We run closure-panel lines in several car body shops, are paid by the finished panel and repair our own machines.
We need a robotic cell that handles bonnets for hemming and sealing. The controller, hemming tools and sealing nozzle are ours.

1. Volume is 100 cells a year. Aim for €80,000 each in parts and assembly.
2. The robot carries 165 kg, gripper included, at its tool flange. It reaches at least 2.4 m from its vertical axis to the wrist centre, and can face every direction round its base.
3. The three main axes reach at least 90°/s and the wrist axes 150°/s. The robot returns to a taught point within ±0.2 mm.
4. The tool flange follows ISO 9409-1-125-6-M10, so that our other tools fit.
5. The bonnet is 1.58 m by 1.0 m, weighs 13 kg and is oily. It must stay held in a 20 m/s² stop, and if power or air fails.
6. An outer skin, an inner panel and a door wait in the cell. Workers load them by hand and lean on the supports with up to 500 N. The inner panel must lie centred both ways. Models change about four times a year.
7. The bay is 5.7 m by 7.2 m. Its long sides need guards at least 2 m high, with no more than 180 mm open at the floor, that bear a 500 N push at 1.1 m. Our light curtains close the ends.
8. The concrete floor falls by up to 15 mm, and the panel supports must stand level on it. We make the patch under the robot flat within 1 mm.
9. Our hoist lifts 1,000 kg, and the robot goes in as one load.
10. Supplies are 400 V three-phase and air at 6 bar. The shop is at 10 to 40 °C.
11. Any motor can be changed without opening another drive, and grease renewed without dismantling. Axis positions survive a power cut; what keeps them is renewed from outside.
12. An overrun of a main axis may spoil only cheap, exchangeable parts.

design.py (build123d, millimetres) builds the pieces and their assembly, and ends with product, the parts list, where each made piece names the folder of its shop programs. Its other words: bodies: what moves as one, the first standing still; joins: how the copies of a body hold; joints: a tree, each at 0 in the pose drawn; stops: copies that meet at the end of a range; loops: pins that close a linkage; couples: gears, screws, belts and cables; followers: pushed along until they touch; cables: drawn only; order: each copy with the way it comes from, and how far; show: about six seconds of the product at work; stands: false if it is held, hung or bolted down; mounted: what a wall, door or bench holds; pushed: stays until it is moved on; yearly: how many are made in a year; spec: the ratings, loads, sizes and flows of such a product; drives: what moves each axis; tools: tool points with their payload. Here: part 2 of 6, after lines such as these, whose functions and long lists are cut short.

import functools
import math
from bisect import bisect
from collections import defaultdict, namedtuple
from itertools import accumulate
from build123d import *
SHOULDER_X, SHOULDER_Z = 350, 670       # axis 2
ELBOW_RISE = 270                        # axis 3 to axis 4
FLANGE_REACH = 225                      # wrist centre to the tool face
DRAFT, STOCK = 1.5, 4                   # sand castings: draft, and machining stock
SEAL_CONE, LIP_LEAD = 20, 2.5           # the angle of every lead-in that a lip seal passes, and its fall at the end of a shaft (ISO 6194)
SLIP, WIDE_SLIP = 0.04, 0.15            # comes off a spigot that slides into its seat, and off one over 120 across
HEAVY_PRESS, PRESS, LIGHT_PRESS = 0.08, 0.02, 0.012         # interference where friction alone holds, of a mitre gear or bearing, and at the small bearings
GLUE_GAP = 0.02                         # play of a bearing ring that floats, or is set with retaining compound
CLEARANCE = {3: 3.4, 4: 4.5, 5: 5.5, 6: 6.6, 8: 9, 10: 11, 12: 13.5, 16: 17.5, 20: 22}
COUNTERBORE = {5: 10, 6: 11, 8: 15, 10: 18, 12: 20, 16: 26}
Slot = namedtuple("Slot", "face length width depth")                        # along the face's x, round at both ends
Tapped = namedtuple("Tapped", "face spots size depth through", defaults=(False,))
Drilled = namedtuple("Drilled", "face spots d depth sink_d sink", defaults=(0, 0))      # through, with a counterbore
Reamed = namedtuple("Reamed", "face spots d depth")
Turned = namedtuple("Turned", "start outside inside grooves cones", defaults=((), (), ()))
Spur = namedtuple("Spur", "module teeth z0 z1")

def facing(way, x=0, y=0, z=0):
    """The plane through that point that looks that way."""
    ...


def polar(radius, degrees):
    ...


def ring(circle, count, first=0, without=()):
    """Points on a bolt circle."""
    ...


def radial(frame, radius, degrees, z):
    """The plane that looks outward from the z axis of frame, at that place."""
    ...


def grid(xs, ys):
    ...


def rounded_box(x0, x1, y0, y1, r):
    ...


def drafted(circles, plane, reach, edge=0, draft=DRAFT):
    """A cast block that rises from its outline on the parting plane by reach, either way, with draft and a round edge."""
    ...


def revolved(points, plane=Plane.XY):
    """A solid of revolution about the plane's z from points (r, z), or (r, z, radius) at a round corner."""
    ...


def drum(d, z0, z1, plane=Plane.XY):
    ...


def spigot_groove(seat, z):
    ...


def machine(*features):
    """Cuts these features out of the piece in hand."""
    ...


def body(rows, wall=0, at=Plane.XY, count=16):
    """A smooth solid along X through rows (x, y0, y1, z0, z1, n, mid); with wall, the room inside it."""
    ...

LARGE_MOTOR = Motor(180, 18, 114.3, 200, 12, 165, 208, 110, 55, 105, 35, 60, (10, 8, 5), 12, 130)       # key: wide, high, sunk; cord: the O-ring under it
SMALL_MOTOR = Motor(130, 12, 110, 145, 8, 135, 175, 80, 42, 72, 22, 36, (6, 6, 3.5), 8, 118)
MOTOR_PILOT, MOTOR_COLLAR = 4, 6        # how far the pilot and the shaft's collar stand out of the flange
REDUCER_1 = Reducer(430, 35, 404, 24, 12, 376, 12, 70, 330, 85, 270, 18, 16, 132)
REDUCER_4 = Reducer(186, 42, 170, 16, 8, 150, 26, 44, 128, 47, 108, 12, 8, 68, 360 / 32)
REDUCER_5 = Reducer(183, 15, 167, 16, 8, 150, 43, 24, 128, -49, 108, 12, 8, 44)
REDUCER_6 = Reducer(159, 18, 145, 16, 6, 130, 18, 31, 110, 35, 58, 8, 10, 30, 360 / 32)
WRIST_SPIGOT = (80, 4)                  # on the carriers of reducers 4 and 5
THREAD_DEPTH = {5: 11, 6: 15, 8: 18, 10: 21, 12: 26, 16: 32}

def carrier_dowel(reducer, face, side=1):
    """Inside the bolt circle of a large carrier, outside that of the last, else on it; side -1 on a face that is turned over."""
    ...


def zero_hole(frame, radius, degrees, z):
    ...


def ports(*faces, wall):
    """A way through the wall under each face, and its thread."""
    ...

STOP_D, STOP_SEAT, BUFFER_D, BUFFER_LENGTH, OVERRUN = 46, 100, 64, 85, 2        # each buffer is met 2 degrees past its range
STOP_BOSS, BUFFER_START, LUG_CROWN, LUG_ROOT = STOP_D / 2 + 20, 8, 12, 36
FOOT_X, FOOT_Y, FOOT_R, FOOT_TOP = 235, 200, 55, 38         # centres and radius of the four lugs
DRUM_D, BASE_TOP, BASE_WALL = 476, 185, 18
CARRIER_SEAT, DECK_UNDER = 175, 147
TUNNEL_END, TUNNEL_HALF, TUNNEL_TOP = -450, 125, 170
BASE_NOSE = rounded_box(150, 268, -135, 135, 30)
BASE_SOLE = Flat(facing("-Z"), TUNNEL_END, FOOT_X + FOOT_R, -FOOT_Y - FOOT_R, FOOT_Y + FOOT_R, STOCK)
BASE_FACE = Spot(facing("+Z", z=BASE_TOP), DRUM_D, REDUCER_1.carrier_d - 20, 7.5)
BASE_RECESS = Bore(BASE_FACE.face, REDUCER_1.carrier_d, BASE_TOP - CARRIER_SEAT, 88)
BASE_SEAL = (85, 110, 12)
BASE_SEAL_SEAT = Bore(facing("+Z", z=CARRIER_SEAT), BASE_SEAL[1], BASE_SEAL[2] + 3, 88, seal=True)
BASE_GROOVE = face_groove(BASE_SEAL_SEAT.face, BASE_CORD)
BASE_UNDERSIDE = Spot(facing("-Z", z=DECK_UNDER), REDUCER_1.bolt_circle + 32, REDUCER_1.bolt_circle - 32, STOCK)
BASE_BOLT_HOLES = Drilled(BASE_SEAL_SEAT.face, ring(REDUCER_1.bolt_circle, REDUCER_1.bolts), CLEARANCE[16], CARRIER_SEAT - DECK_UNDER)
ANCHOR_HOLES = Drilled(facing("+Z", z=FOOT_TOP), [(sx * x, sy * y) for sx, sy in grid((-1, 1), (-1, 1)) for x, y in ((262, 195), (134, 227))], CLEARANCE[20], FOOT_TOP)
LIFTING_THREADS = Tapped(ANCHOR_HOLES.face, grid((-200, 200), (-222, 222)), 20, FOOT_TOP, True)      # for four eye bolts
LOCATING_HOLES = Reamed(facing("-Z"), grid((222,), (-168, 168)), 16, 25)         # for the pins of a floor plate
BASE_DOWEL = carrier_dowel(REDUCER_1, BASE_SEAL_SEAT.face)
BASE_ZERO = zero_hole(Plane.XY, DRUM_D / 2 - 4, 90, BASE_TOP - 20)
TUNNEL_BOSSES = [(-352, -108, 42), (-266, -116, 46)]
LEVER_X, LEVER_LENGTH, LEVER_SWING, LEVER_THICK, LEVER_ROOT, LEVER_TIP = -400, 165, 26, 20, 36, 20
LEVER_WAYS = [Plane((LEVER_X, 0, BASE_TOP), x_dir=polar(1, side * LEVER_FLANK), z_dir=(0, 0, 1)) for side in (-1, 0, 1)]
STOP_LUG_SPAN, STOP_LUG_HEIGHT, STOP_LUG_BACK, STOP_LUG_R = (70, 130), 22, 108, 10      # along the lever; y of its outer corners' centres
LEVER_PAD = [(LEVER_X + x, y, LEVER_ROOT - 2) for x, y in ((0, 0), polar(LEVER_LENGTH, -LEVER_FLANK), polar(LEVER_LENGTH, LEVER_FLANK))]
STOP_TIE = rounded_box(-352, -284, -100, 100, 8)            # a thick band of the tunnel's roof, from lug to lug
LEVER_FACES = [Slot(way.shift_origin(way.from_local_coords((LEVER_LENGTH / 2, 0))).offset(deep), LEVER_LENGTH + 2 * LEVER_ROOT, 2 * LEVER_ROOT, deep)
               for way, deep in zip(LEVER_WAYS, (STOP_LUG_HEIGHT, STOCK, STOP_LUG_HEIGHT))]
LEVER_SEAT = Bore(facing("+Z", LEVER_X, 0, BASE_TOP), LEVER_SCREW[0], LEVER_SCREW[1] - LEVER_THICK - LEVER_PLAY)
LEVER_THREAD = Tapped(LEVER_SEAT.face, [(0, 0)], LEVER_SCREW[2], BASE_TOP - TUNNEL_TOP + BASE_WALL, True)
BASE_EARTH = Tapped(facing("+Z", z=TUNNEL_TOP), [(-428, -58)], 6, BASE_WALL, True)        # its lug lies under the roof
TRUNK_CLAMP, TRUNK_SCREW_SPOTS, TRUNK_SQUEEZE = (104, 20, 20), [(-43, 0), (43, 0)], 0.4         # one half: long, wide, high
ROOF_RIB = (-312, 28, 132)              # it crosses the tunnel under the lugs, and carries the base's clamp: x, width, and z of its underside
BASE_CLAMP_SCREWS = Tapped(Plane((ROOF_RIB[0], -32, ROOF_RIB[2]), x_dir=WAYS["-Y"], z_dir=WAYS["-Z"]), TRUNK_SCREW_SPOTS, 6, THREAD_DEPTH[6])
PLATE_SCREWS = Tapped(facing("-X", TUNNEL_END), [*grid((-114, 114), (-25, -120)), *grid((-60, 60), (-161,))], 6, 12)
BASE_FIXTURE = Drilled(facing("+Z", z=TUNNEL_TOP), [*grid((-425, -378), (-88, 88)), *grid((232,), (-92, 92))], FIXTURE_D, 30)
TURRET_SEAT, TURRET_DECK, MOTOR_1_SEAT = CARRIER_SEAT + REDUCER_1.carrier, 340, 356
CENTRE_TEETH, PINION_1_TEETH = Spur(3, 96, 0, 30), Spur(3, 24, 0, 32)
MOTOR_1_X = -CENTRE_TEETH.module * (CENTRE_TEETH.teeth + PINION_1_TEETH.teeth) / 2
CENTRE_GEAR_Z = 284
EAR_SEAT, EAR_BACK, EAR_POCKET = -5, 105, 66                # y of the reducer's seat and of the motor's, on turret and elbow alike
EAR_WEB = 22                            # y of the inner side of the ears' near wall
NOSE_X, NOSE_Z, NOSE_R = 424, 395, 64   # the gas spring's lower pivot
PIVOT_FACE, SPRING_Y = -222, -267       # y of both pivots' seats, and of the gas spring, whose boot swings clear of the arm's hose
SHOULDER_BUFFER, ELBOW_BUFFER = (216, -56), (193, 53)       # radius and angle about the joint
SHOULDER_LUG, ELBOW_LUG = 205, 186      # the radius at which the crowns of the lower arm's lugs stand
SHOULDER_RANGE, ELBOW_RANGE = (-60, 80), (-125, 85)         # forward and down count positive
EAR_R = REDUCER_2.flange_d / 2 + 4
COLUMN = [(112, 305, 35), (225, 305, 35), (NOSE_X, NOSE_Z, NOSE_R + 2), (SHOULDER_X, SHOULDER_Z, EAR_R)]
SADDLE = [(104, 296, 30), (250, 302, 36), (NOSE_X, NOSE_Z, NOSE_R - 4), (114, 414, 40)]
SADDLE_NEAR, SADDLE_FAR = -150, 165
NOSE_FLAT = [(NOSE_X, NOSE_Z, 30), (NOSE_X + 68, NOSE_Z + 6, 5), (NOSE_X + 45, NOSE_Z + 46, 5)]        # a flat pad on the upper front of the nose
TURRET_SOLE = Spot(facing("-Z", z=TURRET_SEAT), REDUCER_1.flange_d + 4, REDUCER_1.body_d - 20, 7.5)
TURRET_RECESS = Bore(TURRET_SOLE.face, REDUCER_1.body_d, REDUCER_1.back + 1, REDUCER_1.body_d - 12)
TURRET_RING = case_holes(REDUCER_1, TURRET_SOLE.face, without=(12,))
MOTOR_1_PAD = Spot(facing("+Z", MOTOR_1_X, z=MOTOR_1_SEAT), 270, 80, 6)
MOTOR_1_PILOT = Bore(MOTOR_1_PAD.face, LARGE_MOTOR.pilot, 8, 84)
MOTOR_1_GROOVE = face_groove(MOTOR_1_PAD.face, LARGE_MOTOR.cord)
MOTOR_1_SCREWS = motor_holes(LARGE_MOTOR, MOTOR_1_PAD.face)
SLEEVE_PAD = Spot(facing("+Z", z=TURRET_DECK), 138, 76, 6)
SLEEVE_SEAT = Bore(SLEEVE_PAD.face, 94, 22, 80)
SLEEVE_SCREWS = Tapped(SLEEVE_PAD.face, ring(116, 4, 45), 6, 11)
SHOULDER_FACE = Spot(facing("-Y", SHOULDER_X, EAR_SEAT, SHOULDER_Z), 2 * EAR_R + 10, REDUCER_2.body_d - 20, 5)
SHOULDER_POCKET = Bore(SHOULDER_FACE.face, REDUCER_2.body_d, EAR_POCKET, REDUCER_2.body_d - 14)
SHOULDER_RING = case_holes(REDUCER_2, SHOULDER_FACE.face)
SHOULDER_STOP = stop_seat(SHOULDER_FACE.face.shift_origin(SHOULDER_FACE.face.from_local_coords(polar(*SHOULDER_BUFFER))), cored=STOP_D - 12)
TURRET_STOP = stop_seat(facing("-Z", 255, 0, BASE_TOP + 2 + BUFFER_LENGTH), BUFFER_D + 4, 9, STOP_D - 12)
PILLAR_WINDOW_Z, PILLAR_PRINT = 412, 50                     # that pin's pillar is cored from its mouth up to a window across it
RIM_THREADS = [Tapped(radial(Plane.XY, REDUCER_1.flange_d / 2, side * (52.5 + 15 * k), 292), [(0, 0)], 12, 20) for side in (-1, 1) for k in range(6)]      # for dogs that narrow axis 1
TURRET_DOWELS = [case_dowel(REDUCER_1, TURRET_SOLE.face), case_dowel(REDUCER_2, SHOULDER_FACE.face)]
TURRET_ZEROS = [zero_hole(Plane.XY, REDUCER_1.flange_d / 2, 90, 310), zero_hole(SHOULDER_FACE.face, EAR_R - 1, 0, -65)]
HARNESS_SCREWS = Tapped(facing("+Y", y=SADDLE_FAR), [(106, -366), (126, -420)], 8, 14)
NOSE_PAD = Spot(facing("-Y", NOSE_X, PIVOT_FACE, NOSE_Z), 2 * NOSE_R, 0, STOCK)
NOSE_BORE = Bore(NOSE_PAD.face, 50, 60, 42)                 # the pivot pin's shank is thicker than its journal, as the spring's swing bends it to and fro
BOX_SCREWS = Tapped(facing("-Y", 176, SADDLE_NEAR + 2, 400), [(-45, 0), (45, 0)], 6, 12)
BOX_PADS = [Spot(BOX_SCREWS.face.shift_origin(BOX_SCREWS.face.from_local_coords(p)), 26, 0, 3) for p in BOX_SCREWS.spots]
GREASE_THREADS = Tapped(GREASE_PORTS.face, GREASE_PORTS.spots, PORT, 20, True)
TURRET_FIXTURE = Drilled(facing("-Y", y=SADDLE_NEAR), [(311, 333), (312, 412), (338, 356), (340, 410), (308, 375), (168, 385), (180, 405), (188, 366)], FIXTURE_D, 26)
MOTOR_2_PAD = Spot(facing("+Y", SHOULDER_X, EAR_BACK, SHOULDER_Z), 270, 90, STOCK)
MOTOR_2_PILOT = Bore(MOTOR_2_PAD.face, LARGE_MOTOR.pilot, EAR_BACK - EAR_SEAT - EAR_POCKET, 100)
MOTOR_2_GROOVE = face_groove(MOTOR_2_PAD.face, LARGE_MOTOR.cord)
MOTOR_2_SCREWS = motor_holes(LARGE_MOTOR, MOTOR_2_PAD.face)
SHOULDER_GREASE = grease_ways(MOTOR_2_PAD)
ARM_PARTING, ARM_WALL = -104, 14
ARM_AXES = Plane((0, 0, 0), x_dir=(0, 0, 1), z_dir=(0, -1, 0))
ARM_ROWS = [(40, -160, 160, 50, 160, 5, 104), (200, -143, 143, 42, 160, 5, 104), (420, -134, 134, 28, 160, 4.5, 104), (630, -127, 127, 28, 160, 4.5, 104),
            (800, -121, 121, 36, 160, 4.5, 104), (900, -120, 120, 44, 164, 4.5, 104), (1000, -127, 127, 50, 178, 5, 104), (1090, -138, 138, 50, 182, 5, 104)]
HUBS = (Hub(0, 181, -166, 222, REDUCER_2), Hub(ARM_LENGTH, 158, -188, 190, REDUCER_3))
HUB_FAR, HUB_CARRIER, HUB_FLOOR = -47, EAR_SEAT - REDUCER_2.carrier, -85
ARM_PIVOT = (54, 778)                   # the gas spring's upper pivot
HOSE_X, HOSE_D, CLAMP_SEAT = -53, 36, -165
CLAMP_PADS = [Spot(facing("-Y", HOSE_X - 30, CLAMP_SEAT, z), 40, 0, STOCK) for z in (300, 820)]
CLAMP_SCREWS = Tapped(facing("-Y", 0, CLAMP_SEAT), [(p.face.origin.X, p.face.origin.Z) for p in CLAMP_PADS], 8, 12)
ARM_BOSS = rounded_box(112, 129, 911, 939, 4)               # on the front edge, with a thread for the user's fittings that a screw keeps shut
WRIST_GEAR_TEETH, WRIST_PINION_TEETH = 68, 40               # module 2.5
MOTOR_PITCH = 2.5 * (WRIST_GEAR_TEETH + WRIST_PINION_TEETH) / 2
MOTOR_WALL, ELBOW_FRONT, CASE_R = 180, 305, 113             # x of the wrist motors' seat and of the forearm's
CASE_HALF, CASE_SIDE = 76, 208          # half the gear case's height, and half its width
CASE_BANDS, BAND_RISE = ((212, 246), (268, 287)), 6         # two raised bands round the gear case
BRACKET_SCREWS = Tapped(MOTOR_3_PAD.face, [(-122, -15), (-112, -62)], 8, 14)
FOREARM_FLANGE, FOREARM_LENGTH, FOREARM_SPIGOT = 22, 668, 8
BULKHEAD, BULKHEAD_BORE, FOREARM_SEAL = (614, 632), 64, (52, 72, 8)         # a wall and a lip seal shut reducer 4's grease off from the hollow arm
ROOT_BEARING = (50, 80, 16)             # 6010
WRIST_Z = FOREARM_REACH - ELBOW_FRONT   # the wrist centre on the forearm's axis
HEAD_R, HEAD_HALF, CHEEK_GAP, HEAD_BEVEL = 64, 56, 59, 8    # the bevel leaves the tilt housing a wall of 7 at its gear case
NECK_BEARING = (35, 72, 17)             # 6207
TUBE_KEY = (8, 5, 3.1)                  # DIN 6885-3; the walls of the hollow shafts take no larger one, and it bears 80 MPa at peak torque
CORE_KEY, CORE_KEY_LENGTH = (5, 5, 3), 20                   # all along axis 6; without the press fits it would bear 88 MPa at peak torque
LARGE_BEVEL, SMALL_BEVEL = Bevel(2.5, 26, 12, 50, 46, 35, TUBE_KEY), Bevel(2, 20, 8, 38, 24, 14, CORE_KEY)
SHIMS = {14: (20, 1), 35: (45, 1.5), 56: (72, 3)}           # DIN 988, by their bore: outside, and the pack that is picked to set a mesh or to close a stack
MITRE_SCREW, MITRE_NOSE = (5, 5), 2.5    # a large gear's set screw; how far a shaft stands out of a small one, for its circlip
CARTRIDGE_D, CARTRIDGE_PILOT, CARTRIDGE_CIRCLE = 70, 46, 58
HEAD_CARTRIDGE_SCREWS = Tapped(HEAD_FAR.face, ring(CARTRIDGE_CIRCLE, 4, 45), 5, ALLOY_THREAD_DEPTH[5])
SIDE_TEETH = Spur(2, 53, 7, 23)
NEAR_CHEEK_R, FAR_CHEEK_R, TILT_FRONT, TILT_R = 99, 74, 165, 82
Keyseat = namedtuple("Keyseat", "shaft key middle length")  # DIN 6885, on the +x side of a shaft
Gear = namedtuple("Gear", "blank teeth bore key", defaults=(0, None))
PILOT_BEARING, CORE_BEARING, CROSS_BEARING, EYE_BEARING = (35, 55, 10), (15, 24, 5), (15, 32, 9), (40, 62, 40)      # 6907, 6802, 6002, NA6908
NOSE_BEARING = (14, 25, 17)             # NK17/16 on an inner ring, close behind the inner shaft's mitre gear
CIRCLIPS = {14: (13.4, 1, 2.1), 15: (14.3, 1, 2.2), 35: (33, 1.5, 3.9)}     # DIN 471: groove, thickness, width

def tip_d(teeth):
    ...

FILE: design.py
PINION_4, PINION_5 = (Gear(Turned(0, [(44, z - 20), (tip_d(teeth), z)], [(SMALL_MOTOR.shaft_d, SMALL_MOTOR.shaft - MOTOR_COLLAR + 1), (30, z)]), teeth, SMALL_MOTOR.shaft_d, SMALL_MOTOR.key)
                      for z in (100, 78) for teeth in [Spur(2.5, WRIST_PINION_TEETH, z - 20, z)])
WRIST_TEETH = Spur(2.5, WRIST_GEAR_TEETH, 0, 18)
GEAR_4_Z, GEAR_5_Z = -38, -60           # along the forearm
PILOT_POCKET = PILOT_BEARING[2] + 1.5   # the middle shaft's rear bearing floats in gear 4, as the alloy forearm grows more than the shaft
GEAR_4_BORE = ROOT_BEARING[0] + PRESS - HEAVY_PRESS         # it is shrunk on to the same seat as the bearing
GEAR_4 = Gear(Turned(0, [(tip_d(WRIST_TEETH), WRIST_TEETH.z1), (66, 30)], [(PILOT_BEARING[1] + GLUE_GAP, PILOT_POCKET), (GEAR_4_BORE, 30)]), WRIST_TEETH, GEAR_4_BORE, TUBE_KEY)
GEAR_5 = Gear(Turned(0, [(tip_d(WRIST_TEETH), WRIST_TEETH.z1), (46, GEAR_4_Z - GEAR_5_Z)], [(PILOT_BEARING[0], GEAR_4_Z - GEAR_5_Z)]), WRIST_TEETH, PILOT_BEARING[0], TUBE_KEY)
SIDE_GEAR = Gear(Turned(0, [(25, SIDE_TEETH.z0), (tip_d(SIDE_TEETH), SIDE_TEETH.z1)], [(CROSS_BEARING[0], SIDE_TEETH.z1)]), SIDE_TEETH, CROSS_BEARING[0], CORE_KEY)


def bevel_front(bevel):
    return round(bevel.module * bevel.teeth * 0.4)


def clip_groove(size, hub_face, way):
    """For the circlip that lies against that face of a hub, on the side way."""
    d, thick, _ = CIRCLIPS[size]
    return d, *sorted((hub_face, hub_face + way * (thick + 0.1)))


SHAFT_4_END = FOREARM_LENGTH + 12
SEAL_LAND = (BULKHEAD[0] + 2, SHAFT_4_END - 42)             # hardened and plunge ground
NECK_BEARING_Z, SHAFT_5_END = WRIST_Z - LARGE_BEVEL.back - NECK_BEARING[2], WRIST_Z - bevel_front(LARGE_BEVEL)
MITRE_6_FRONT, MITRE_SEAT = WRIST_Z - bevel_front(SMALL_BEVEL), SMALL_BEVEL.back + SHIMS[SMALL_BEVEL.bore][1]       # the seat: from the apex to what the shim lies on
NOSE_BEARING_Z = WRIST_Z - MITRE_SEAT - NOSE_BEARING[2]
CORE_SPACER = Turned(0, [(18, 64)], [(CORE_BEARING[0], 64)])
CORE_BEARING_Z = NOSE_BEARING_Z - CORE_SPACER.outside[0][1] - CORE_BEARING[2]
# The inner shaft runs at 3030 rpm. It spans 835 between its ball bearings, and even with pinned ends would whirl only at 3500. The rear one floats.
SHAFT_5_START, CORE_D, CORE_ROOM, CORE_SHOULDER = GEAR_5_Z - 5, 20, 22, (17, 2)         # the inner shaft, the middle shaft's bore, and the step at a bearing
SHAFT_6_START = MOTOR_WALL - ELBOW_FRONT + SMALL_MOTOR.shaft + 1
SHAFT_4 = Turned(GEAR_4_Z + PILOT_POCKET + 0.5, [(50 + PRESS, ROOT_BEARING[2] - FOREARM_SPIGOT), (54, SEAL_LAND[0]), (FOREARM_SEAL[0], SEAL_LAND[1]), (50 - SLIP, SHAFT_4_END)], [(40, SHAFT_4_END)],
                 cones=[(FOREARM_SEAL[0], SEAL_LAND[1], (FOREARM_SEAL[0] - 50 + SLIP) / 2)])
SHAFT_5 = Turned(SHAFT_5_START, [(35 - SLIP, GEAR_4_Z), (35 + PRESS, GEAR_4_Z + PILOT_BEARING[2]), (38, NECK_BEARING_Z - SHIMS[35][1]), (35 + PRESS, SHAFT_5_END)],
                 [(CORE_BEARING[1] + GLUE_GAP, SHAFT_5_START + CORE_BEARING[2] + 1), (CORE_ROOM, CORE_BEARING_Z), (CORE_BEARING[1] + GLUE_GAP, NOSE_BEARING_Z),
                  (NOSE_BEARING[1] + GLUE_GAP, SHAFT_5_END)], [clip_groove(35, GEAR_5_Z, -1)])
SHAFT_6 = Turned(SHAFT_6_START, [(15 - SLIP, SHAFT_5_START - 1), (15 + LIGHT_PRESS, SHAFT_5_START + CORE_BEARING[2]), (CORE_SHOULDER[0], SHAFT_5_START + CORE_BEARING[2] + CORE_SHOULDER[1]),
                                 (CORE_D, CORE_BEARING_Z - CORE_SHOULDER[1]), (CORE_SHOULDER[0], CORE_BEARING_Z), (15 + LIGHT_PRESS, CORE_BEARING_Z + CORE_BEARING[2]),
                                 (15 - SLIP, NOSE_BEARING_Z - 1), (SMALL_BEVEL.bore + LIGHT_PRESS, MITRE_6_FRONT + MITRE_NOSE)], grooves=[clip_groove(SMALL_BEVEL.bore, MITRE_6_FRONT, 1)])
SHAFT_4_KEYS = [Keyseat(50, TUBE_KEY, SHAFT_4.start + 9, 14), Keyseat(50, TUBE_KEY, SHAFT_4_END - 18, 28)]
MITRE_KEYS = {bevel: Keyseat(bevel.bore, bevel.key, bevel.back - spare - length / 2, length) for bevel, length, spare in ((LARGE_BEVEL, 18, 2), (SMALL_BEVEL, CORE_KEY_LENGTH, 0.5))}      # from the apex
SHAFT_5_KEYS = [Keyseat(35, TUBE_KEY, (GEAR_5_Z + GEAR_4_Z) / 2, 18), MITRE_KEYS[LARGE_BEVEL]._replace(middle=WRIST_Z - MITRE_KEYS[LARGE_BEVEL].middle)]
SHAFT_6_KEYS = [Keyseat(15, CORE_KEY, SHAFT_6_START + 11.5, CORE_KEY_LENGTH), MITRE_KEYS[SMALL_BEVEL]._replace(middle=WRIST_Z - MITRE_KEYS[SMALL_BEVEL].middle)]
COUPLING_D, COUPLING_LENGTH, COUPLING_HUB, SET_SCREW, SHAFT_6_PHASE = 55, 52, 20, (6, 10), 180 / SMALL_BEVEL.teeth
COUPLING_THREADS = [Tapped(radial(Plane.XY, COUPLING_D / 2, degrees, z), [(0, 0)], SET_SCREW[0], (COUPLING_D - bore) / 2 + 1, True)
                    for degrees, z, bore in ((180, COUPLING_HUB / 2, SMALL_MOTOR.shaft_d), (90, COUPLING_LENGTH - COUPLING_HUB / 2, 15))]
# The gear case is filled at its far end, vented on top and drained below. The coupling's second set screw is reached through the vent.
CASE_INLET = ports(facing("+Y", MOTOR_WALL + 55, CASE_SIDE, ELBOW_RISE), wall=17)
CASE_OUTLETS = [*ports(radial(facing("+X", MOTOR_WALL + MOTOR_COLLAR, 0, ELBOW_RISE), CASE_R + BAND_RISE, 90 + SHAFT_6_PHASE, COUPLING_LENGTH - COUPLING_HUB / 2), wall=28),
                *ports(facing("-Z", MOTOR_WALL + 55, MOTOR_PITCH, ELBOW_RISE - CASE_HALF + 3), wall=17)]
CARTRIDGE_START, CARTRIDGE_END = MITRE_SEAT, 88             # from the apex of its mitre gears
SIDE_GEAR_END = CARTRIDGE_END + SIDE_TEETH.z1
CARTRIDGE = Turned(CARTRIDGE_START, [(CARTRIDGE_PILOT - SLIP, HEAD_HALF), (CARTRIDGE_D - GLUE_GAP, CARTRIDGE_END)],
                   [(CROSS_BEARING[1] + GLUE_GAP, CARTRIDGE_START + CROSS_BEARING[2]), (28, CARTRIDGE_END - CROSS_BEARING[2] - 0.5), (CROSS_BEARING[1] + GLUE_GAP, CARTRIDGE_END)],
                   cones=[(CARTRIDGE_D - GLUE_GAP, HEAD_HALF, 2)])
CARTRIDGE_HOLES = Drilled(facing("+Z", z=CARTRIDGE_END), HEAD_CARTRIDGE_SCREWS.spots, CLEARANCE[5], CARTRIDGE_END - HEAD_HALF)
CROSS_SHAFT = Turned(bevel_front(SMALL_BEVEL) - MITRE_NOSE, [(SMALL_BEVEL.bore + LIGHT_PRESS, CARTRIDGE_START + 0.5), (15 + LIGHT_PRESS, CARTRIDGE_START + CROSS_BEARING[2]),
                                                             (19, CARTRIDGE_END - CROSS_BEARING[2]), (15 + LIGHT_PRESS, SIDE_GEAR_END + 4)],
                     grooves=[clip_groove(SMALL_BEVEL.bore, bevel_front(SMALL_BEVEL), -1), clip_groove(15, SIDE_GEAR_END, 1)])
CROSS_KEYS = [MITRE_KEYS[SMALL_BEVEL], Keyseat(15, CORE_KEY, CARTRIDGE_END + 11, CORE_KEY_LENGTH)]
NECK_SLEEVE_END = NECK_BEARING_Z - SHIMS[56][1]
NECK_SLEEVE = Turned(FOREARM_LENGTH + REDUCER_4.carrier + WRIST_SPIGOT[1], [(NECK_BEARING[1] - 0.1, NECK_SLEEVE_END)], [(64, NECK_SLEEVE_END)])
RETAINER, RETAINER_THICK = (114, 72), 4
SLEEVE_CORD_Z = TURRET_DECK - 8
SLEEVE_NOSE, SLEEVE_TOP, SLEEVE_BORE = CARRIER_SEAT - 26, TURRET_DECK + 10, 75
LINER_BORE, LINER_RIB, LINER_ENDS, LINER_PLAY = 67, (82, 4), (SLEEVE_NOSE - 10, SLEEVE_TOP + 14), 0.4       # the trunks slide on acetal, whose rib lies under the bracket's foot
CABLE_SLEEVE = Turned(SLEEVE_NOSE, [(BASE_SEAL[0], CARRIER_SEAT + 10), (90, TURRET_DECK - 20), (SLEEVE_SEAT.d - SLIP, TURRET_DECK), (132, SLEEVE_TOP)],
                      [(SLEEVE_BORE, SLEEVE_TOP - LINER_RIB[1] - 0.1), (LINER_RIB[0] + LINER_PLAY, SLEEVE_TOP)], [spigot_groove(SLEEVE_SEAT.d, SLEEVE_CORD_Z)], [(BASE_SEAL[0], SLEEVE_NOSE, LIP_LEAD)])
SLEEVE_LINER = Turned(LINER_ENDS[0], [(SLEEVE_BORE - LINER_PLAY, CABLE_SLEEVE.inside[0][1]), (LINER_RIB[0], CABLE_SLEEVE.inside[0][1] + LINER_RIB[1]), (SLEEVE_BORE - LINER_PLAY, LINER_ENDS[1])],
                      [(LINER_BORE, LINER_ENDS[1])], cones=[(LINER_BORE, z, 2) for z in LINER_ENDS])
SLEEVE_HOLES = Drilled(facing("+Z", z=SLEEVE_TOP), SLEEVE_SCREWS.spots, CLEARANCE[6], SLEEVE_TOP - TURRET_DECK)

# ---------------------------------------------------------------- covers, tool flange, gas spring, electrics
COVER_THICK = 4
SIDE_COVER_WIDTH = 2 * FAR_CHEEK_R - 4
CAP_SPOTS = ring(139, 6, 15)
CAP_D, CAP_THICK, CAP_BEVEL, CAP_FLOOR = 180, 10, 7, 4      # it covers the reducer's screws, and its own lie sunk
WRIST_CAP = Turned(-2, [(REDUCER_5.carrier_d, 0), (CAP_D, CAP_THICK)], [(0, CAP_THICK)], cones=[(CAP_D, CAP_THICK, CAP_BEVEL, 45)])
CAP_HOLES = Drilled(facing("+Z", z=CAP_THICK), CAP_SPOTS, CLEARANCE[5], CAP_THICK, COUNTERBORE[5], CAP_THICK - CAP_FLOOR)
FLANGE_THICK, FLANGE_RECESS = FLANGE_REACH - TILT_FRONT - REDUCER_6.carrier, 16
TOOL_FLANGE = Turned(-FLANGE_THICK - 3, [(160, 0)], [(REDUCER_6.carrier_d, -FLANGE_THICK), (25, -FLANGE_RECESS), (80, 0)])       # ISO 9409-1-125-6-M10
TOOL_SCREWS = Tapped(Plane.XY, ring(125, 6), 10, 18)
TOOL_DOWEL = Reamed(Plane.XY, [polar(62.5, 90)], 10, 12)
FLANGE_DOWEL, FLANGE_ZERO = carrier_dowel(REDUCER_6, facing("-Z", z=-FLANGE_THICK)), zero_hole(Plane.XY, 80, -90, -FLANGE_THICK / 2)
FLANGE_HOLES = Drilled(facing("+Z", z=-FLANGE_RECESS), ring(REDUCER_6.bolt_circle, REDUCER_6.bolts), CLEARANCE[10], FLANGE_THICK - FLANGE_RECESS)
# Pin and cap clamp the bearing's inner ring alone, each by a step. The outer ring has 1 of side play between two thrust washers that lie on these steps.
THRUST_WASHER, PIN_STEP = (48, 74, 2), (47.5, 2.5)
PIN_COLLAR = PIVOT_FACE - SPRING_Y - EYE_BEARING[2] // 2
PIN_END = PIN_COLLAR + EYE_BEARING[2] - 0.5
PIVOT_PIN = Turned(1 - NOSE_BORE.depth, [(NOSE_BORE.d + HEAVY_PRESS, 0), (THRUST_WASHER[1], PIN_COLLAR - PIN_STEP[1]), (PIN_STEP[0], PIN_COLLAR), (EYE_BEARING[0], PIN_END)])
PIN_THREAD = Tapped(facing("+Z", z=PIN_END), [(0, 0)], 12, THREAD_DEPTH[12])
PIN_CAP_THICK = 10
PIN_CAP = Turned(0, [PIN_STEP, (THRUST_WASHER[1], PIN_CAP_THICK)], [(CLEARANCE[12], PIN_CAP_THICK)])
STOP_PIN = Turned(-STOP_SEAT, [(STOP_D - 2 * SLIP, BUFFER_LENGTH)])        # set with retaining compound
STOP_THREAD = Tapped(facing("+Z", z=BUFFER_LENGTH), [(0, 0)], 12, THREAD_DEPTH[12])
SPRING_RUN = (SHOULDER_X + ARM_PIVOT[0] - NOSE_X, SHOULDER_Z + ARM_PIVOT[1] - NOSE_Z)
# The eyes are 1065 apart at dead centre, 787 at the end of the range, 777 on the buffer and 748 when the stop pin has bent.
SPRING_CLOSED, SPRING_STROKE, SPRING_FORCE = 725, 350, 20   # kN when open, from 160 bar in 1310 cm3
SPRING_D, SPRING_BORE, SPRING_HEAD, SPRING_GLAND = 63, 55, 140, 30          # the tube: outside, bore, and its solid ends
ROD_D, ROD_BORE, ROD_COLLAR, PISTON = 40, 28, 75, 32        # the rod is hollow and open to the gas, which keeps the rate low
SPRING_TUBE = SPRING_CLOSED - ROD_COLLAR
ROD_LENGTH = ROD_COLLAR + SPRING_STROKE + SPRING_GLAND + PISTON
SPRING_RANGE = [round(SPRING_CLOSED + stroke - math.hypot(*SPRING_RUN), 1) for stroke in (0, SPRING_STROKE)]
BOOT_START, BOOT_FOLDS, BOOT_PITCH, BOOT_D = ROD_COLLAR - 12, 16, 22, 84
PANEL_THICK, PANEL_SPOTS = 4, [(x, -y) for x, y in PLATE_SCREWS.spots]      # the connector plate, seen from inside the base
Housing = namedtuple("Housing", "at length cutout holes")   # bulkhead housings of size 24B and 16B: neither plug fits the other
POWER_SOCKET, SIGNAL_SOCKET = Housing((-36, 120), 140, (112, 35), grid((-65, 65), (-16, 16))), Housing((-48, 62), 113, (86, 35), grid((-51.5, 51.5), (-16, 16)))
SOCKETS = (POWER_SOCKET, SIGNAL_SOCKET)
AIR_INLET, AIR_INLET_D = (-44, 19), 16
EARTH_STUD, EARTH_LUG = (3, 22), (1, 20, 6)                 # the lug: thick, long, and its barrel
BOARD_AT, BOARD_SIZE, BOARD_HOLES, BOARD_LIFT = (62, 100), (76, 60, 1.6), grid((-33, 33), (-25, 25)), 10
BOARD_PLUG_X = 26                       # the battery's socket, and opposite it that of the harness
# The battery lies on the outside of the plate under a cover of its own, and is changed without opening the base.
BATTERY_AT, BATTERY_SIZE, BATTERY_HOLES = (62, 46), (56, 52, 20), [(-35, 0), (35, 0)]
HOOD_SIZE, HOOD_WALL, HOOD_HOLES = (90, 60, 24), 2, [(0, -36), (0, 36)]
BATTERY_PLUG_AT, BATTERY_PLUG_D = (97, 29), 8
BRACKET_THICK, BRACKET_RADIUS, BRACKET_BACK, BRACKET_END = 6, 8, -218, -25
BRACKET_LOW, BRACKET_HIGH = 80, 255
BRACKET_SIDE = [(-140, -3), (-98, -3), (-98, 150), (-160, 195), (-185, BRACKET_HIGH)]
BRACKET_HOLES = Drilled(BRACKET_SCREWS.face.offset(BRACKET_THICK), BRACKET_SCREWS.spots, CLEARANCE[8], BRACKET_THICK)
ELBOW_BOX_SCREWS = Tapped(facing("+X", BRACKET_BACK, 34, 132), BOX_SCREWS.spots, 6, BRACKET_THICK, True)
# The turret's clamp holds the trunks behind the stop lugs of the lower arm until they are past these
TRUNK_UPRIGHT, TRUNK_SHELF, TRUNK_BRACKET_WIDTH = -72, (-126, 545), 110     # y of the bracket's upright; y and z where its shelf ends
TRUNK_BEND, TRUNK_TURN = 95, (78, 100)                      # the radius of their bends at axis 1; x of the centre, and the angle, of their turn past the clamp
TURRET_CLAMP_SCREWS = Tapped(facing("+Z", 0, -98, TRUNK_SHELF[1]), TRUNK_SCREW_SPOTS, 6, BRACKET_THICK, True)
BOX_SIZE, BOX_FOOT, BOX_FLOOR = (116, 100, 44), 4, 10
Gland = namedtuple("Gland", "face d")                       # face: its mouth; d: the cable that it grips
LARGE_LEADS, SMALL_LEADS, TOOL_HOSE = (20, 9), (12, 7), 14  # power with earth and brake cores, and encoder; air with the gripper's signals
# The hoses are conduits with loose cores, which run through both boxes uncut; only the motors' leads are sheathed.
# The arm's hose is 56 % full (bore 29), and the power trunk 43 % (bore 25).
TURRET_GLANDS = {"power": Gland(facing("+Y", 24, 66, 25), 28), "signal": Gland(facing("+Y", -9, 66, 25), 16), "air": Gland(facing("+Y", -33, 66, 25), 10),
                 "motor 1": Gland(facing("-X", -74, 33, 25), LARGE_LEADS[0]), "encoder 1": Gland(facing("-X", -74, 8, 25), LARGE_LEADS[1]),
                 "motor 2": Gland(facing("-X", -70, -24, 25), HOSE_D), "arm": Gland(facing("+X", -10, -30, 64), HOSE_D)}
ELBOW_GLANDS = {"arm": Gland(facing("+Y", -28, 60, 24), HOSE_D), "tool": Gland(facing("+Z", 26, -16, 56), TOOL_HOSE), "earth": Gland(facing("+Y", 26, 66, 24), 4),
                "motor 3": Gland(facing("-Y", 20, -66, 22), LARGE_LEADS[0]), "encoder 3": Gland(facing("-Y", -10, -66, 16), LARGE_LEADS[1]),
                **{f"{lead} {axis}": Gland(facing("+Z", x, y, 56), d) for axis, x in ((4, 26), (5, -26), (6, 0)) for lead, y, d in zip(("motor", "encoder"), (10, 36), SMALL_LEADS)}}
CLIP_THICK, CLIP_TAB = 2, 12            # the tab: from the hose's side to its screw
HOSE_Y = CLAMP_SEAT - CLIP_THICK - HOSE_D / 2
# A steel tube takes the arm's hose from the elbow's box across the lower arm's path, where the arm never comes: at the stop it stays 28 clear.
GUIDE_START = Plane(ELBOW_BOX_SCREWS.face.location * ELBOW_GLANDS["arm"].face.location).origin
GUIDE_SOCKET, GUIDE_WALL, GUIDE_R, GUIDE_LEAN, GUIDE_RUNS = 16, 2, 60, 65, (54, 54, 130)      # how deep it stands in the box; its bends and straights
GUIDE_CLIP_SCREW = Tapped(facing("+X", BRACKET_BACK, GUIDE_START.Y, GUIDE_START.Z + 20), [(HOSE_D / 2 + CLIP_TAB, 0)], 8, BRACKET_THICK, True)
# The cores lie in an insulating sleeve, which is drawn in with them, is bonded at both ends and stands out into the box. The tube has an earth stud of its own
HOSE_BORE, GUIDE_LINER, LINER_OVERHANG = 29, (30, 0.9), 12  # the sleeve: bore and wall
GUIDE_STUD = (13, 3, 12)                # its flange's diameter and height, and its thread's length
COUPLER = Turned(-20, [(HOSE_D + 9, 22)], [(HOSE_D - 0.06, 0), (HOSE_BORE, 2), (HOSE_D + 0.5, 22)])
HARNESS_PLATE, HARNESS_THICK = [(142, 348), (142, 715), (85, 712), (-40, 660), (-150, 570), (-150, 470), (60, 348)], 5          # on the turret's far side; x, z
HARNESS_CLIP_AT, HARNESS_CLIP_ANGLE = (-38, 655), 29
HARNESS_CLIP = Tapped(facing("+Z", z=HARNESS_THICK), [tuple(Vector(HARNESS_CLIP_AT) + Vector(polar(HOSE_D / 2 + CLIP_TAB, HARNESS_CLIP_ANGLE - 90)))[:2]], 8, HARNESS_THICK, True)
BAND_Z, SADDLE_R, SADDLE_ANGLE = 205, 86, -27               # the tool hose's clamp on the far side of the forearm
# Past it the hose is a spring coil of 2.1 m, which pays out the 1.2 m that a whole turn of both axis 4 and axis 6 winds up
COIL_AXIS, COIL_R, COIL_TURNS, COIL_PITCH, COIL_START = 125, 44, 8, 24, 330

# ---------------------------------------------------------------- gripper, from the tool face
ADAPTER, ADAPTER_SPIGOT = (320, 150, 40), (80 - SLIP, 5)     # ISO 9409-1-125-6-M10
PROFILE, CORES = 80, grid((-20, 20), (-20, 20))             # slot-8 profile 80 x 80
FRAME_X, FRAME_Y, FRAME_LOW, FRAME_HIGH, STRUT_Y = 245, 440, -175, 345, 120
CUP_Z, MIDDLE_CUP_Z, FREE_CUP_X = 405, 80, 395
OUTRIGGER_THICK, OUTRIGGER_POST, OUTRIGGER_X = 12, 40, 320
OUTRIGGER_HOLES = Drilled(facing("+Z", z=OUTRIGGER_THICK), CORES, CLEARANCE[8], OUTRIGGER_THICK)
ADAPTER_HOLES = Drilled(facing("+Z", z=ADAPTER[2]), TOOL_SCREWS.spots, CLEARANCE[10], ADAPTER[2], COUNTERBORE[10], 20)
ADAPTER_DOWEL = Slot(Plane(TOOL_DOWEL.spots[0], x_dir=(0, 1, 0), z_dir=(0, 0, -1)), 13, TOOL_DOWEL.d + SLIP, 12)       # the pin only clocks it
SPACER_HOLES = Drilled(facing("-Z"), [(y + u, v) for y in (-STRUT_Y, STRUT_Y) for u, v in CORES], CLEARANCE[8], ADAPTER[2])
EJECTOR_SIZE, SILENCER = (50, 44, 150), (24, 310, 7)        # across, long, lean
EJECTOR_SCREWS = Tapped(facing("-X", -ADAPTER[0] / 2, 0, ADAPTER[2] / 2), [(-50, 0), (50, 0)], 6, THREAD_DEPTH[6])
EJECTOR_PORTS = [Gland(facing("+X", EJECTOR_SIZE[0] / 2 + 10, -EJECTOR_SIZE[1] / 2, z), d) for z, d in ((-62, TOOL_HOSE), (-34, 6), (-17, 6), (0, 6), (17, 6), (34, 6), (64, 6))]
TOOL_CLIP_SCREW = Tapped(facing("+X", ADAPTER[0] / 2, -26, ADAPTER[2] / 2), [(0, 0)], 8, 12)       # its clip takes the pull of the tool hose
SENSOR_Z, SENSOR_LEAN, SENSOR_ARM = -285, 21, (-300, 130)    # its face stands 4 from the panel, and it switches at 8
Cup = namedtuple("Cup", "d height stem")                    # on a ball joint, whose centre is its origin
SUCTION_CUP, REST_PAD, BALL_D = Cup(100, 24, 175), Cup(40, 16, 300), 20
CUP_SQUEEZE, CUP_RIBS, CUP_RIB = 1, 12, (12, 35, 5)         # a rib: from, to and wide

# ---------------------------------------------------------------- car panels: a half outline, nose toward -x
BONNET = [(-450, 0), (-430, 250), (-370, 460), (-230, 620), (0, 720), (200, 770), (350, 790), (540, 690), (420, 560), (330, 330), (295, 0)]
BONNET_WINDOWS = [rounded_box(-125, 140, y0, y1, 45) for y0, y1 in ((-470, -265), (-195, -30), (30, 195), (265, 470))]
DOOR = [(640, -640), (560, -150), (480, 210), (500, 460), (280, 645), (-140, 720), (-650, 640), (-780, 200), (-700, -220), (-480, -400), (220, -580)]
DOOR_WINDOW = [(-560, 440, 30), (380, 420, 30), (240, 540, 40), (-140, 600, 50), (-540, 550, 30)]
PANEL_SHEET = 0.8
MASTIC_SPOTS, MASTIC_SIZE = grid((30,), (-230, 0, 230)), (24, 16.2)       # between skin and inner panel
HELD_AT, HELD_LEAN = (560, 0, -105), 4                      # the bonnet in the gripper

# ---------------------------------------------------------------- stands and fence
ANCHOR_REACH = 25                       # of the anchor bolts into their threaded sleeves in the concrete, whose face lies that far above z = 0
Cut = namedtuple("Cut", "w h wall length")                  # a length of rectangular tube along z
TUBE, TUBE_WALL, SILL_Z = 70, 4, 95
GRIP = 0.06
Stand = namedtuple("Stand", "x y leg_x leg_y foot_x top beam rows")
STANDS = [Stand(-37, -2148, 287, 370, 400, 850, (-495, 495), (-1, 0, 1)), Stand(3000, -2162, 385, 430, 498, 810, (-575, 510), (-1, 1)),
          Stand(1573, 2444, 287, 370, 400, 850, (-495, 495), (-1, 0, 1))]
PANEL_HEIGHTS, REST_X, REST_HOLES = (965, 1050, 975), 232, (-2, -1, -0.5, 0, 0.5, 1, 2)       # the spare holes take the rests for other panels
FOOT_PLATE, FLOOR_PLATE, FLOOR_THICK, FLOOR_ANCHORS, JACK_LENGTH = 15, 150, 20, [(-52, -52), (52, 52)], 160
FOOT_TAB = (-185, 35)                   # from its jack screw
SLIDE_BEAM, SLIDE_SLEEVE, SLEEVE_LENGTH = (80, 120), (90, 130), 160
Slide = namedtuple("Slide", "along across z start end legs bars spreads guide_top chain")
SLIDES = [Slide("+X", 0, 620, -660, 1130, (STANDS[1].leg_x,), (-525, 945), (340, 280), 1000, 1250),
          Slide("+Y", -137, 450, -965, 1065, (-STANDS[1].leg_y, STANDS[1].leg_y), (-830, 880), (122, 122), 1060, 1550)]
SLIDE_BLOCK = Cut(TUBE, TUBE, TUBE_WALL, SLIDES[0].z - SLIDES[1].z - SLIDE_BEAM[1])      # the upper beam's rear rests on the lower one
SLEEVE_SHIFT = (SLEEVE_LENGTH - TUBE) / 2                   # outward from its cross bar
SCALE = (0.5, 16, 20, 30)               # thick and wide; how far it ends before its beam does, and lies over the beam's middle, clear of the clamp screws
GUIDE_CAP = (28, 36)                    # its height, and the side of its top
CHAIN_PITCH, CHAIN_SECTION, CHAIN_RADIUS, CHAIN_GAP = 50, (50, 32), 45, 12      # it stands off the beam, so that the sleeves pass
CHAIN_PLATE, CHAIN_TAIL, CHAIN_HOLES = (40, 6), 100, (-12, 12)          # its two end plates, wide and thick; how far its fixed end lies past the moving one
CHAIN_OUT = SLIDE_BEAM[0] / 2 + CHAIN_GAP + CHAIN_SECTION[0] / 2        # its middle from the beam's
BRACKET_HOLDS = (-20, 20)               # the screws of the fixed end's plate, across the beam
FENCE_ROWS, FENCE_Y, FENCE_PITCH, FENCE_BAYS, FENCE_HEIGHT, FENCE_GAP = (-706, 4254), -42, 1560, 4, 2200, 150
POST_FOOT, POST_ANCHORS, GUSSET = 8, [(-58, 0), (58, 0)], (65, 130, 6)
FENCE_POST, BAY_WIDTH, FENCE_TUBE, CLIP_HEIGHTS = Cut(60, 40, 2, FENCE_HEIGHT - POST_FOOT), 1500, 30, (253, 2063)
CLIP_WALL, CLIP_WIDTH = 5, 24
FENCE_STILE, FENCE_RAIL = Cut(FENCE_TUBE, FENCE_TUBE, 2, FENCE_HEIGHT - FENCE_GAP), Cut(FENCE_TUBE, FENCE_TUBE, 2, BAY_WIDTH - 2 * FENCE_TUBE)
MESH_HEIGHT, MESH_WIRE, MESH_COUNT = (FENCE_STILE.length - 3 * FENCE_TUBE) / 2, 3, (72, 10)

# ================================================================ castings: the skin as poured, the room that cores leave, and the machined piece
def base_lug(side):
    """The outline of the lug on that side, with stock on the face that the lever meets."""
    heel, toe = (LEVER_WAYS[1 + side].from_local_coords((s, side * (LEVER_ROOT + STOP_LUG_R - STOCK))) for s in STOP_LUG_SPAN)
    corners = [(heel.X, heel.Y), (toe.X, toe.Y), (toe.X + 8, side * STOP_LUG_BACK), (heel.X + 4, side * STOP_LUG_BACK)]
    return [(x, y, STOP_LUG_R) for x, y in corners[::side]]


@functools.cache
def base_skin():
    parting, roof = Plane.XY.offset(-STOCK), Plane.XY.offset(TUNNEL_TOP - 10)
    with BuildPart() as skin:
        add(drafted([(FOOT_X, -FOOT_Y, FOOT_R), (FOOT_X + 230, 0, -215), (FOOT_X, FOOT_Y, FOOT_R), (-FOOT_X, FOOT_Y, FOOT_R), (-FOOT_X, -FOOT_Y, FOOT_R)], parting, FOOT_TOP + STOCK, 6))
        add(drafted([(0, 0, DRUM_D / 2)], parting, BASE_TOP + 2 * STOCK, 10))
        add(drafted(BASE_NOSE, parting, TUNNEL_TOP + STOCK, 14))
        add(drafted(rounded_box(TUNNEL_END - 30, -150, -TUNNEL_HALF, TUNNEL_HALF, 10), parting, TUNNEL_TOP + STOCK, 8))
        for boss in TUNNEL_BOSSES:
            add(drafted([boss], parting, TUNNEL_TOP + STOCK, 6))
        for outline in (LEVER_PAD, STOP_TIE):
            add(drafted(outline, roof, BASE_TOP + STOCK - 1 - roof.origin.Z))
        for side in (-1, 1):
            add(drafted(base_lug(side), roof, BASE_TOP + STOP_LUG_HEIGHT - roof.origin.Z, 2))
    return skin.part


@functools.cache
def base_core():
    """The hollow under the deck, the cable tunnel with its end face, and the way up through axis 1."""
    parting, inside = Plane.XY.offset(-STOCK), DRUM_D / 2 - BASE_WALL
    hollows = [([(0, 0, inside)], DECK_UNDER - STOCK), ([(x - BASE_WALL * (x > 200), y - math.copysign(BASE_WALL, y), r) for x, y, r in BASE_NOSE], DECK_UNDER + 4),
               (rounded_box(TUNNEL_END - 30, -170, BASE_WALL - TUNNEL_HALF, TUNNEL_HALF - BASE_WALL, 20), TUNNEL_TOP - BASE_WALL),
               *(([(x, y, r - BASE_WALL)], TUNNEL_TOP - BASE_WALL - 6) for x, y, r in TUNNEL_BOSSES)]
    with BuildPart() as core:
        for outline, height in hollows:
            add(drafted(outline, parting, height + STOCK, 12))
            add(drafted(outline, parting, -30))
        add(revolved([(REDUCER_1.carrier_d / 2 + 12, 100), (inside - 6, 100), (inside - 6, BASE_TOP - 26, 10), (REDUCER_1.carrier_d / 2 + 12, BASE_TOP - 26, 10)]))
        add(drafted([(0, 0, BASE_SEAL_SEAT.cored / 2 + 5)], parting, BASE_TOP + 20))
        add(drafted([(0, 0, REDUCER_1.carrier_d / 2 - STOCK)], Plane.XY.offset(CARRIER_SEAT + STOCK), 30))
        x, wide, under = ROOF_RIB
        add(drafted(rounded_box(x - wide / 2, x + wide / 2, 8 - TUNNEL_HALF, TUNNEL_HALF - 8, 4), Plane.XY.offset(TUNNEL_TOP), under - TUNNEL_TOP, 2), mode=Mode.SUBTRACT)
        with Locations((TUNNEL_END, 0, -STOCK)):
            Box(50, 2 * TUNNEL_HALF + 20, TUNNEL_TOP + 14, align=(Align.MAX, Align.CENTER, Align.MIN))
    return core.part


def make_base():
    with BuildPart() as base:
        add(base_skin())
        add(base_core(), mode=Mode.SUBTRACT)
        machine(BASE_SOLE, BASE_UNDERSIDE, BASE_FACE, BASE_RECESS, BASE_SEAL_SEAT, BASE_GROOVE, BASE_BOLT_HOLES, BASE_DOWEL, BASE_ZERO)
        machine(ANCHOR_HOLES, LIFTING_THREADS, LOCATING_HOLES, *LEVER_FACES, LEVER_SEAT, LEVER_THREAD, BASE_CLAMP_SCREWS, BASE_EARTH, PLATE_SCREWS, BASE_FIXTURE)
    return base.part


def ear_pocket(pocket, pilot):
    """The reducer's pocket and the motor's opening as the pattern draws them."""
    mouth = pocket.face.offset(6)
    return [drafted([(0, 0, pocket.d / 2 - STOCK)], mouth, -pocket.depth - 6 - STOCK, 8), drafted([(0, 0, pilot.cored / 2 + 3)], mouth, -130)]


def stop_core(x, z):
    with BuildPart() as core:
        for reach in (40, -EAR_BACK - 35):
            add(drafted([(x, z, STOP_D / 2 - STOCK)], Plane.XZ, reach, draft=1))
    return core.part


def turret_disc():
    r = REDUCER_1.flange_d / 2
    return revolved([(0, TURRET_SEAT - 12), (r, TURRET_SEAT - 3, 2), (r, TURRET_DECK - 8, 14), (0, TURRET_DECK + 8)])


@functools.cache
def turret_skin():
    half, stop = LARGE_MOTOR.square / 2 + 3, SHOULDER_STOP[0].face.origin
    motor_pad = rounded_box(MOTOR_1_X - half, MOTOR_1_X + half, MOTOR_1_SEAT - 34, MOTOR_1_SEAT + 6, 8)
    with BuildPart() as skin:
        add(turret_disc())
        add(revolved([(0, TURRET_SEAT), (64, TURRET_SEAT + 3, 12), (64, MOTOR_1_SEAT - 20), (0, MOTOR_1_SEAT - 20)], facing("+Z", MOTOR_1_X)))
        for near, far, outline, edge in ((half, half, motor_pad, 4), (-SADDLE_NEAR, SADDLE_FAR, SADDLE, 16), (-EAR_SEAT + 5, EAR_BACK + STOCK, COLUMN, 0)):
            add(drafted(outline, Plane.XZ, near, edge))
            add(drafted(outline, Plane.XZ, -far, edge or 14))
        add(drafted([(NOSE_X, NOSE_Z, NOSE_R)], Plane.XZ, STOCK - PIVOT_FACE, 12))
        add(drafted(NOSE_FLAT, Plane.XZ, -SADDLE_NEAR - 10, 3))
        add(drafted([(stop.X, stop.Z, STOP_BOSS)], Plane.XZ, -EAR_SEAT + 5))
        add(drafted([(stop.X, stop.Z, STOP_BOSS)], Plane.XZ, -EAR_BACK - 2, 10))
        add(revolved([(0, 8), (STOP_BOSS, 5, 3), (STOP_BOSS, -STOP_SEAT), (0, -STOP_SEAT)], TURRET_STOP[0].face))
    return skin.part


@functools.cache
def turret_cores():
    """The gear room with the pinion's well, the hollow of saddle, nose and column, the reducer's pocket and the stop pin's bore, each with its prints."""
    gear_r, roof, way_r = TURRET_RECESS.cored / 2, CENTRE_GEAR_Z + CENTRE_TEETH.z1 + 6, SLEEVE_SEAT.cored / 2
    with BuildPart() as gears:
        add(revolved([(0, TURRET_SEAT - 60), (gear_r, TURRET_SEAT - 60), (gear_r, roof, 12), (way_r, roof), (way_r, TURRET_DECK + 50), (0, TURRET_DECK + 50)]))
        add(drum(MOTOR_1_PILOT.cored + 4, TURRET_SEAT + 15, MOTOR_1_SEAT + 50, facing("+Z", MOTOR_1_X)))
    hollow, stop = [(x, z, r - 20) for x, z, r in SADDLE], SHOULDER_STOP[0].face.origin
    with BuildPart() as saddle:
        add(drafted(hollow, Plane.XZ, -SADDLE_NEAR - 22, 6))
        add(drafted(hollow, Plane.XZ, 22 - SADDLE_FAR, 6))
        add(drafted([(146, 410, 24), (448, 410, 24), (478, 506, 10), (SHOULDER_X, SHOULDER_Z, -EAR_R - 4), (164, 556, 8)], facing("-Y", y=EAR_WEB), EAR_WEB - EAR_BACK + 18, 5))
        add(drafted([(NOSE_X, NOSE_Z, NOSE_BORE.d / 2)], Plane.XZ, 34 - PIVOT_FACE, draft=1))
        add(turret_disc(), mode=Mode.SUBTRACT)
        add(drafted([(stop.X, stop.Z, STOP_BOSS), (520, 465, 34), (520, 530, 34)], facing("-Y", y=EAR_SEAT), EAR_SEAT - EAR_BACK), mode=Mode.SUBTRACT)       # the boss of axis 2's stop pin
        add(drafted([(190, 385, 34), (250, 335, 34), (330, 362, 30), (345, 402, 24), (270, 402, 24)], Plane.XZ, -SADDLE_FAR - 50))
        add(drum(2 * STOP_BOSS - 2, TURRET_STOP[0].face.origin.Z - NOSE_Z - NOSE_R, 0, TURRET_STOP[0].face), mode=Mode.SUBTRACT)        # and that of axis 1's, a pillar from the saddle's floor to its roof
        mouth = TURRET_STOP[0].face.origin
        add(drum(STOP_D - 2 * STOCK, mouth.Z - PILLAR_WINDOW_Z, PILLAR_PRINT, TURRET_STOP[0].face))
        for reach in (STOP_BOSS, -STOP_BOSS):
            add(drafted([(mouth.X, PILLAR_WINDOW_Z, STOP_D / 2 - STOCK + 1)], Plane.XZ, reach, draft=1))
    with BuildPart() as ear:
        add(ear_pocket(SHOULDER_POCKET, MOTOR_2_PILOT))
    return gears.part, saddle.part, ear.part, stop_core(stop.X, stop.Z)


def make_turret():
    with BuildPart() as turret:
        add(turret_skin())
        add(turret_cores(), mode=Mode.SUBTRACT)
        machine(TURRET_SOLE, TURRET_RECESS, TURRET_RING, MOTOR_1_PAD, MOTOR_1_PILOT, MOTOR_1_GROOVE, MOTOR_1_SCREWS, SLEEVE_PAD, SLEEVE_SEAT, SLEEVE_SCREWS, GREASE_THREADS)
        machine(SHOULDER_FACE, SHOULDER_POCKET, SHOULDER_RING, *SHOULDER_STOP, NOSE_PAD, NOSE_BORE, *BOX_PADS, BOX_SCREWS)
        machine(MOTOR_2_PAD, MOTOR_2_PILOT, MOTOR_2_GROOVE, MOTOR_2_SCREWS, *SHOULDER_GREASE, TURRET_FIXTURE)
        machine(*TURRET_STOP, *RIM_THREADS, *TURRET_DOWELS, *TURRET_ZEROS, HARNESS_SCREWS)
    return turret.part


def stop_lug(hub, buffer, radius, angle):
    """The lug whose crown, at that radius, meets the buffer when this has swung by that angle and OVERRUN about the hub; the angle's sign is the way it comes."""
    apart = math.acos((buffer[0] ** 2 + radius ** 2 - (BUFFER_D / 2 + LUG_CROWN) ** 2) / (2 * buffer[0] * radius))
    at = buffer[1] + angle + math.copysign(OVERRUN + math.degrees(apart), angle)
    root, tip = polar(hub.r - 24, at + math.copysign(9, angle)), polar(radius, at)
    return [(root[0], hub.z + root[1], LUG_ROOT), (tip[0], hub.z + tip[1], LUG_CROWN)]


@functools.cache
def arm_skin():
    parting = Plane.XZ.offset(-ARM_PARTING)
    lugs = [stop_lug(HUBS[0], SHOULDER_BUFFER, SHOULDER_LUG, a) for a in SHOULDER_RANGE] + [stop_lug(HUBS[1], ELBOW_BUFFER, ELBOW_LUG, -a) for a in ELBOW_RANGE]
    with BuildPart() as skin:
        add(body(ARM_ROWS, at=ARM_AXES))
        for hub in HUBS:
            add(drafted([(0, hub.z, hub.r)], parting, ARM_PARTING - hub.near + STOCK, 20))
            add(drafted([(0, hub.z, hub.r)], parting, ARM_PARTING - HUB_FAR - STOCK, 12))
        for lug in lugs:
            add(drafted(lug, parting, 25, 6))
            add(drafted(lug, parting, ARM_PARTING - HUB_FAR + 1, 4))
        add(drafted([(*ARM_PIVOT, 44)], parting, ARM_PARTING - PIVOT_FACE + STOCK, 8))
        for reach in (-14, 14):
            add(drafted(ARM_BOSS, parting, reach, 3))
        for x, z in CLAMP_SCREWS.spots:
            add(drafted([(x, z, 18)], parting, ARM_PARTING - CLAMP_SEAT + STOCK, 3))
    return skin.part


@functools.cache
def arm_core():
    """The hollow from hub to hub, with a print through each cover's opening."""
    wall = facing("-Y", y=CLAMP_SEAT)
    with BuildPart() as core:
        add(body(ARM_ROWS, ARM_WALL, ARM_AXES))
        for hub in HUBS:
            add(drum(2 * hub.r - 30, -60, -HUB_FLOOR + 6, facing("-Y", z=hub.z)), mode=Mode.SUBTRACT)
            add(drum(2 * hub.r - 30, -hub.near - 22, 200, facing("-Y", z=hub.z)), mode=Mode.SUBTRACT)
            add(revolved([(0, -HUB_FLOOR + STOCK), (hub.r - 20, -HUB_FLOOR + STOCK, 10), (hub.r - 20, -hub.near - 18, 10), (hub.opening / 2, -hub.near - 18),
                          (hub.opening / 2, 250), (0, 250)], facing("-Y", z=hub.z)))
        add(drafted([(*ARM_PIVOT, 40)], wall, -20, 10), mode=Mode.SUBTRACT)
        add(drafted([(ARM_PIVOT[0], ARM_PIVOT[1] + z, 10) for z in (-45, 45)], wall, -135), mode=Mode.SUBTRACT)        # a web takes the pivot's moment to the far wall
        for pad in CLAMP_PADS:
            add(drafted([(0, 0, 18)], pad.face, -28, 6), mode=Mode.SUBTRACT)
    return core.part
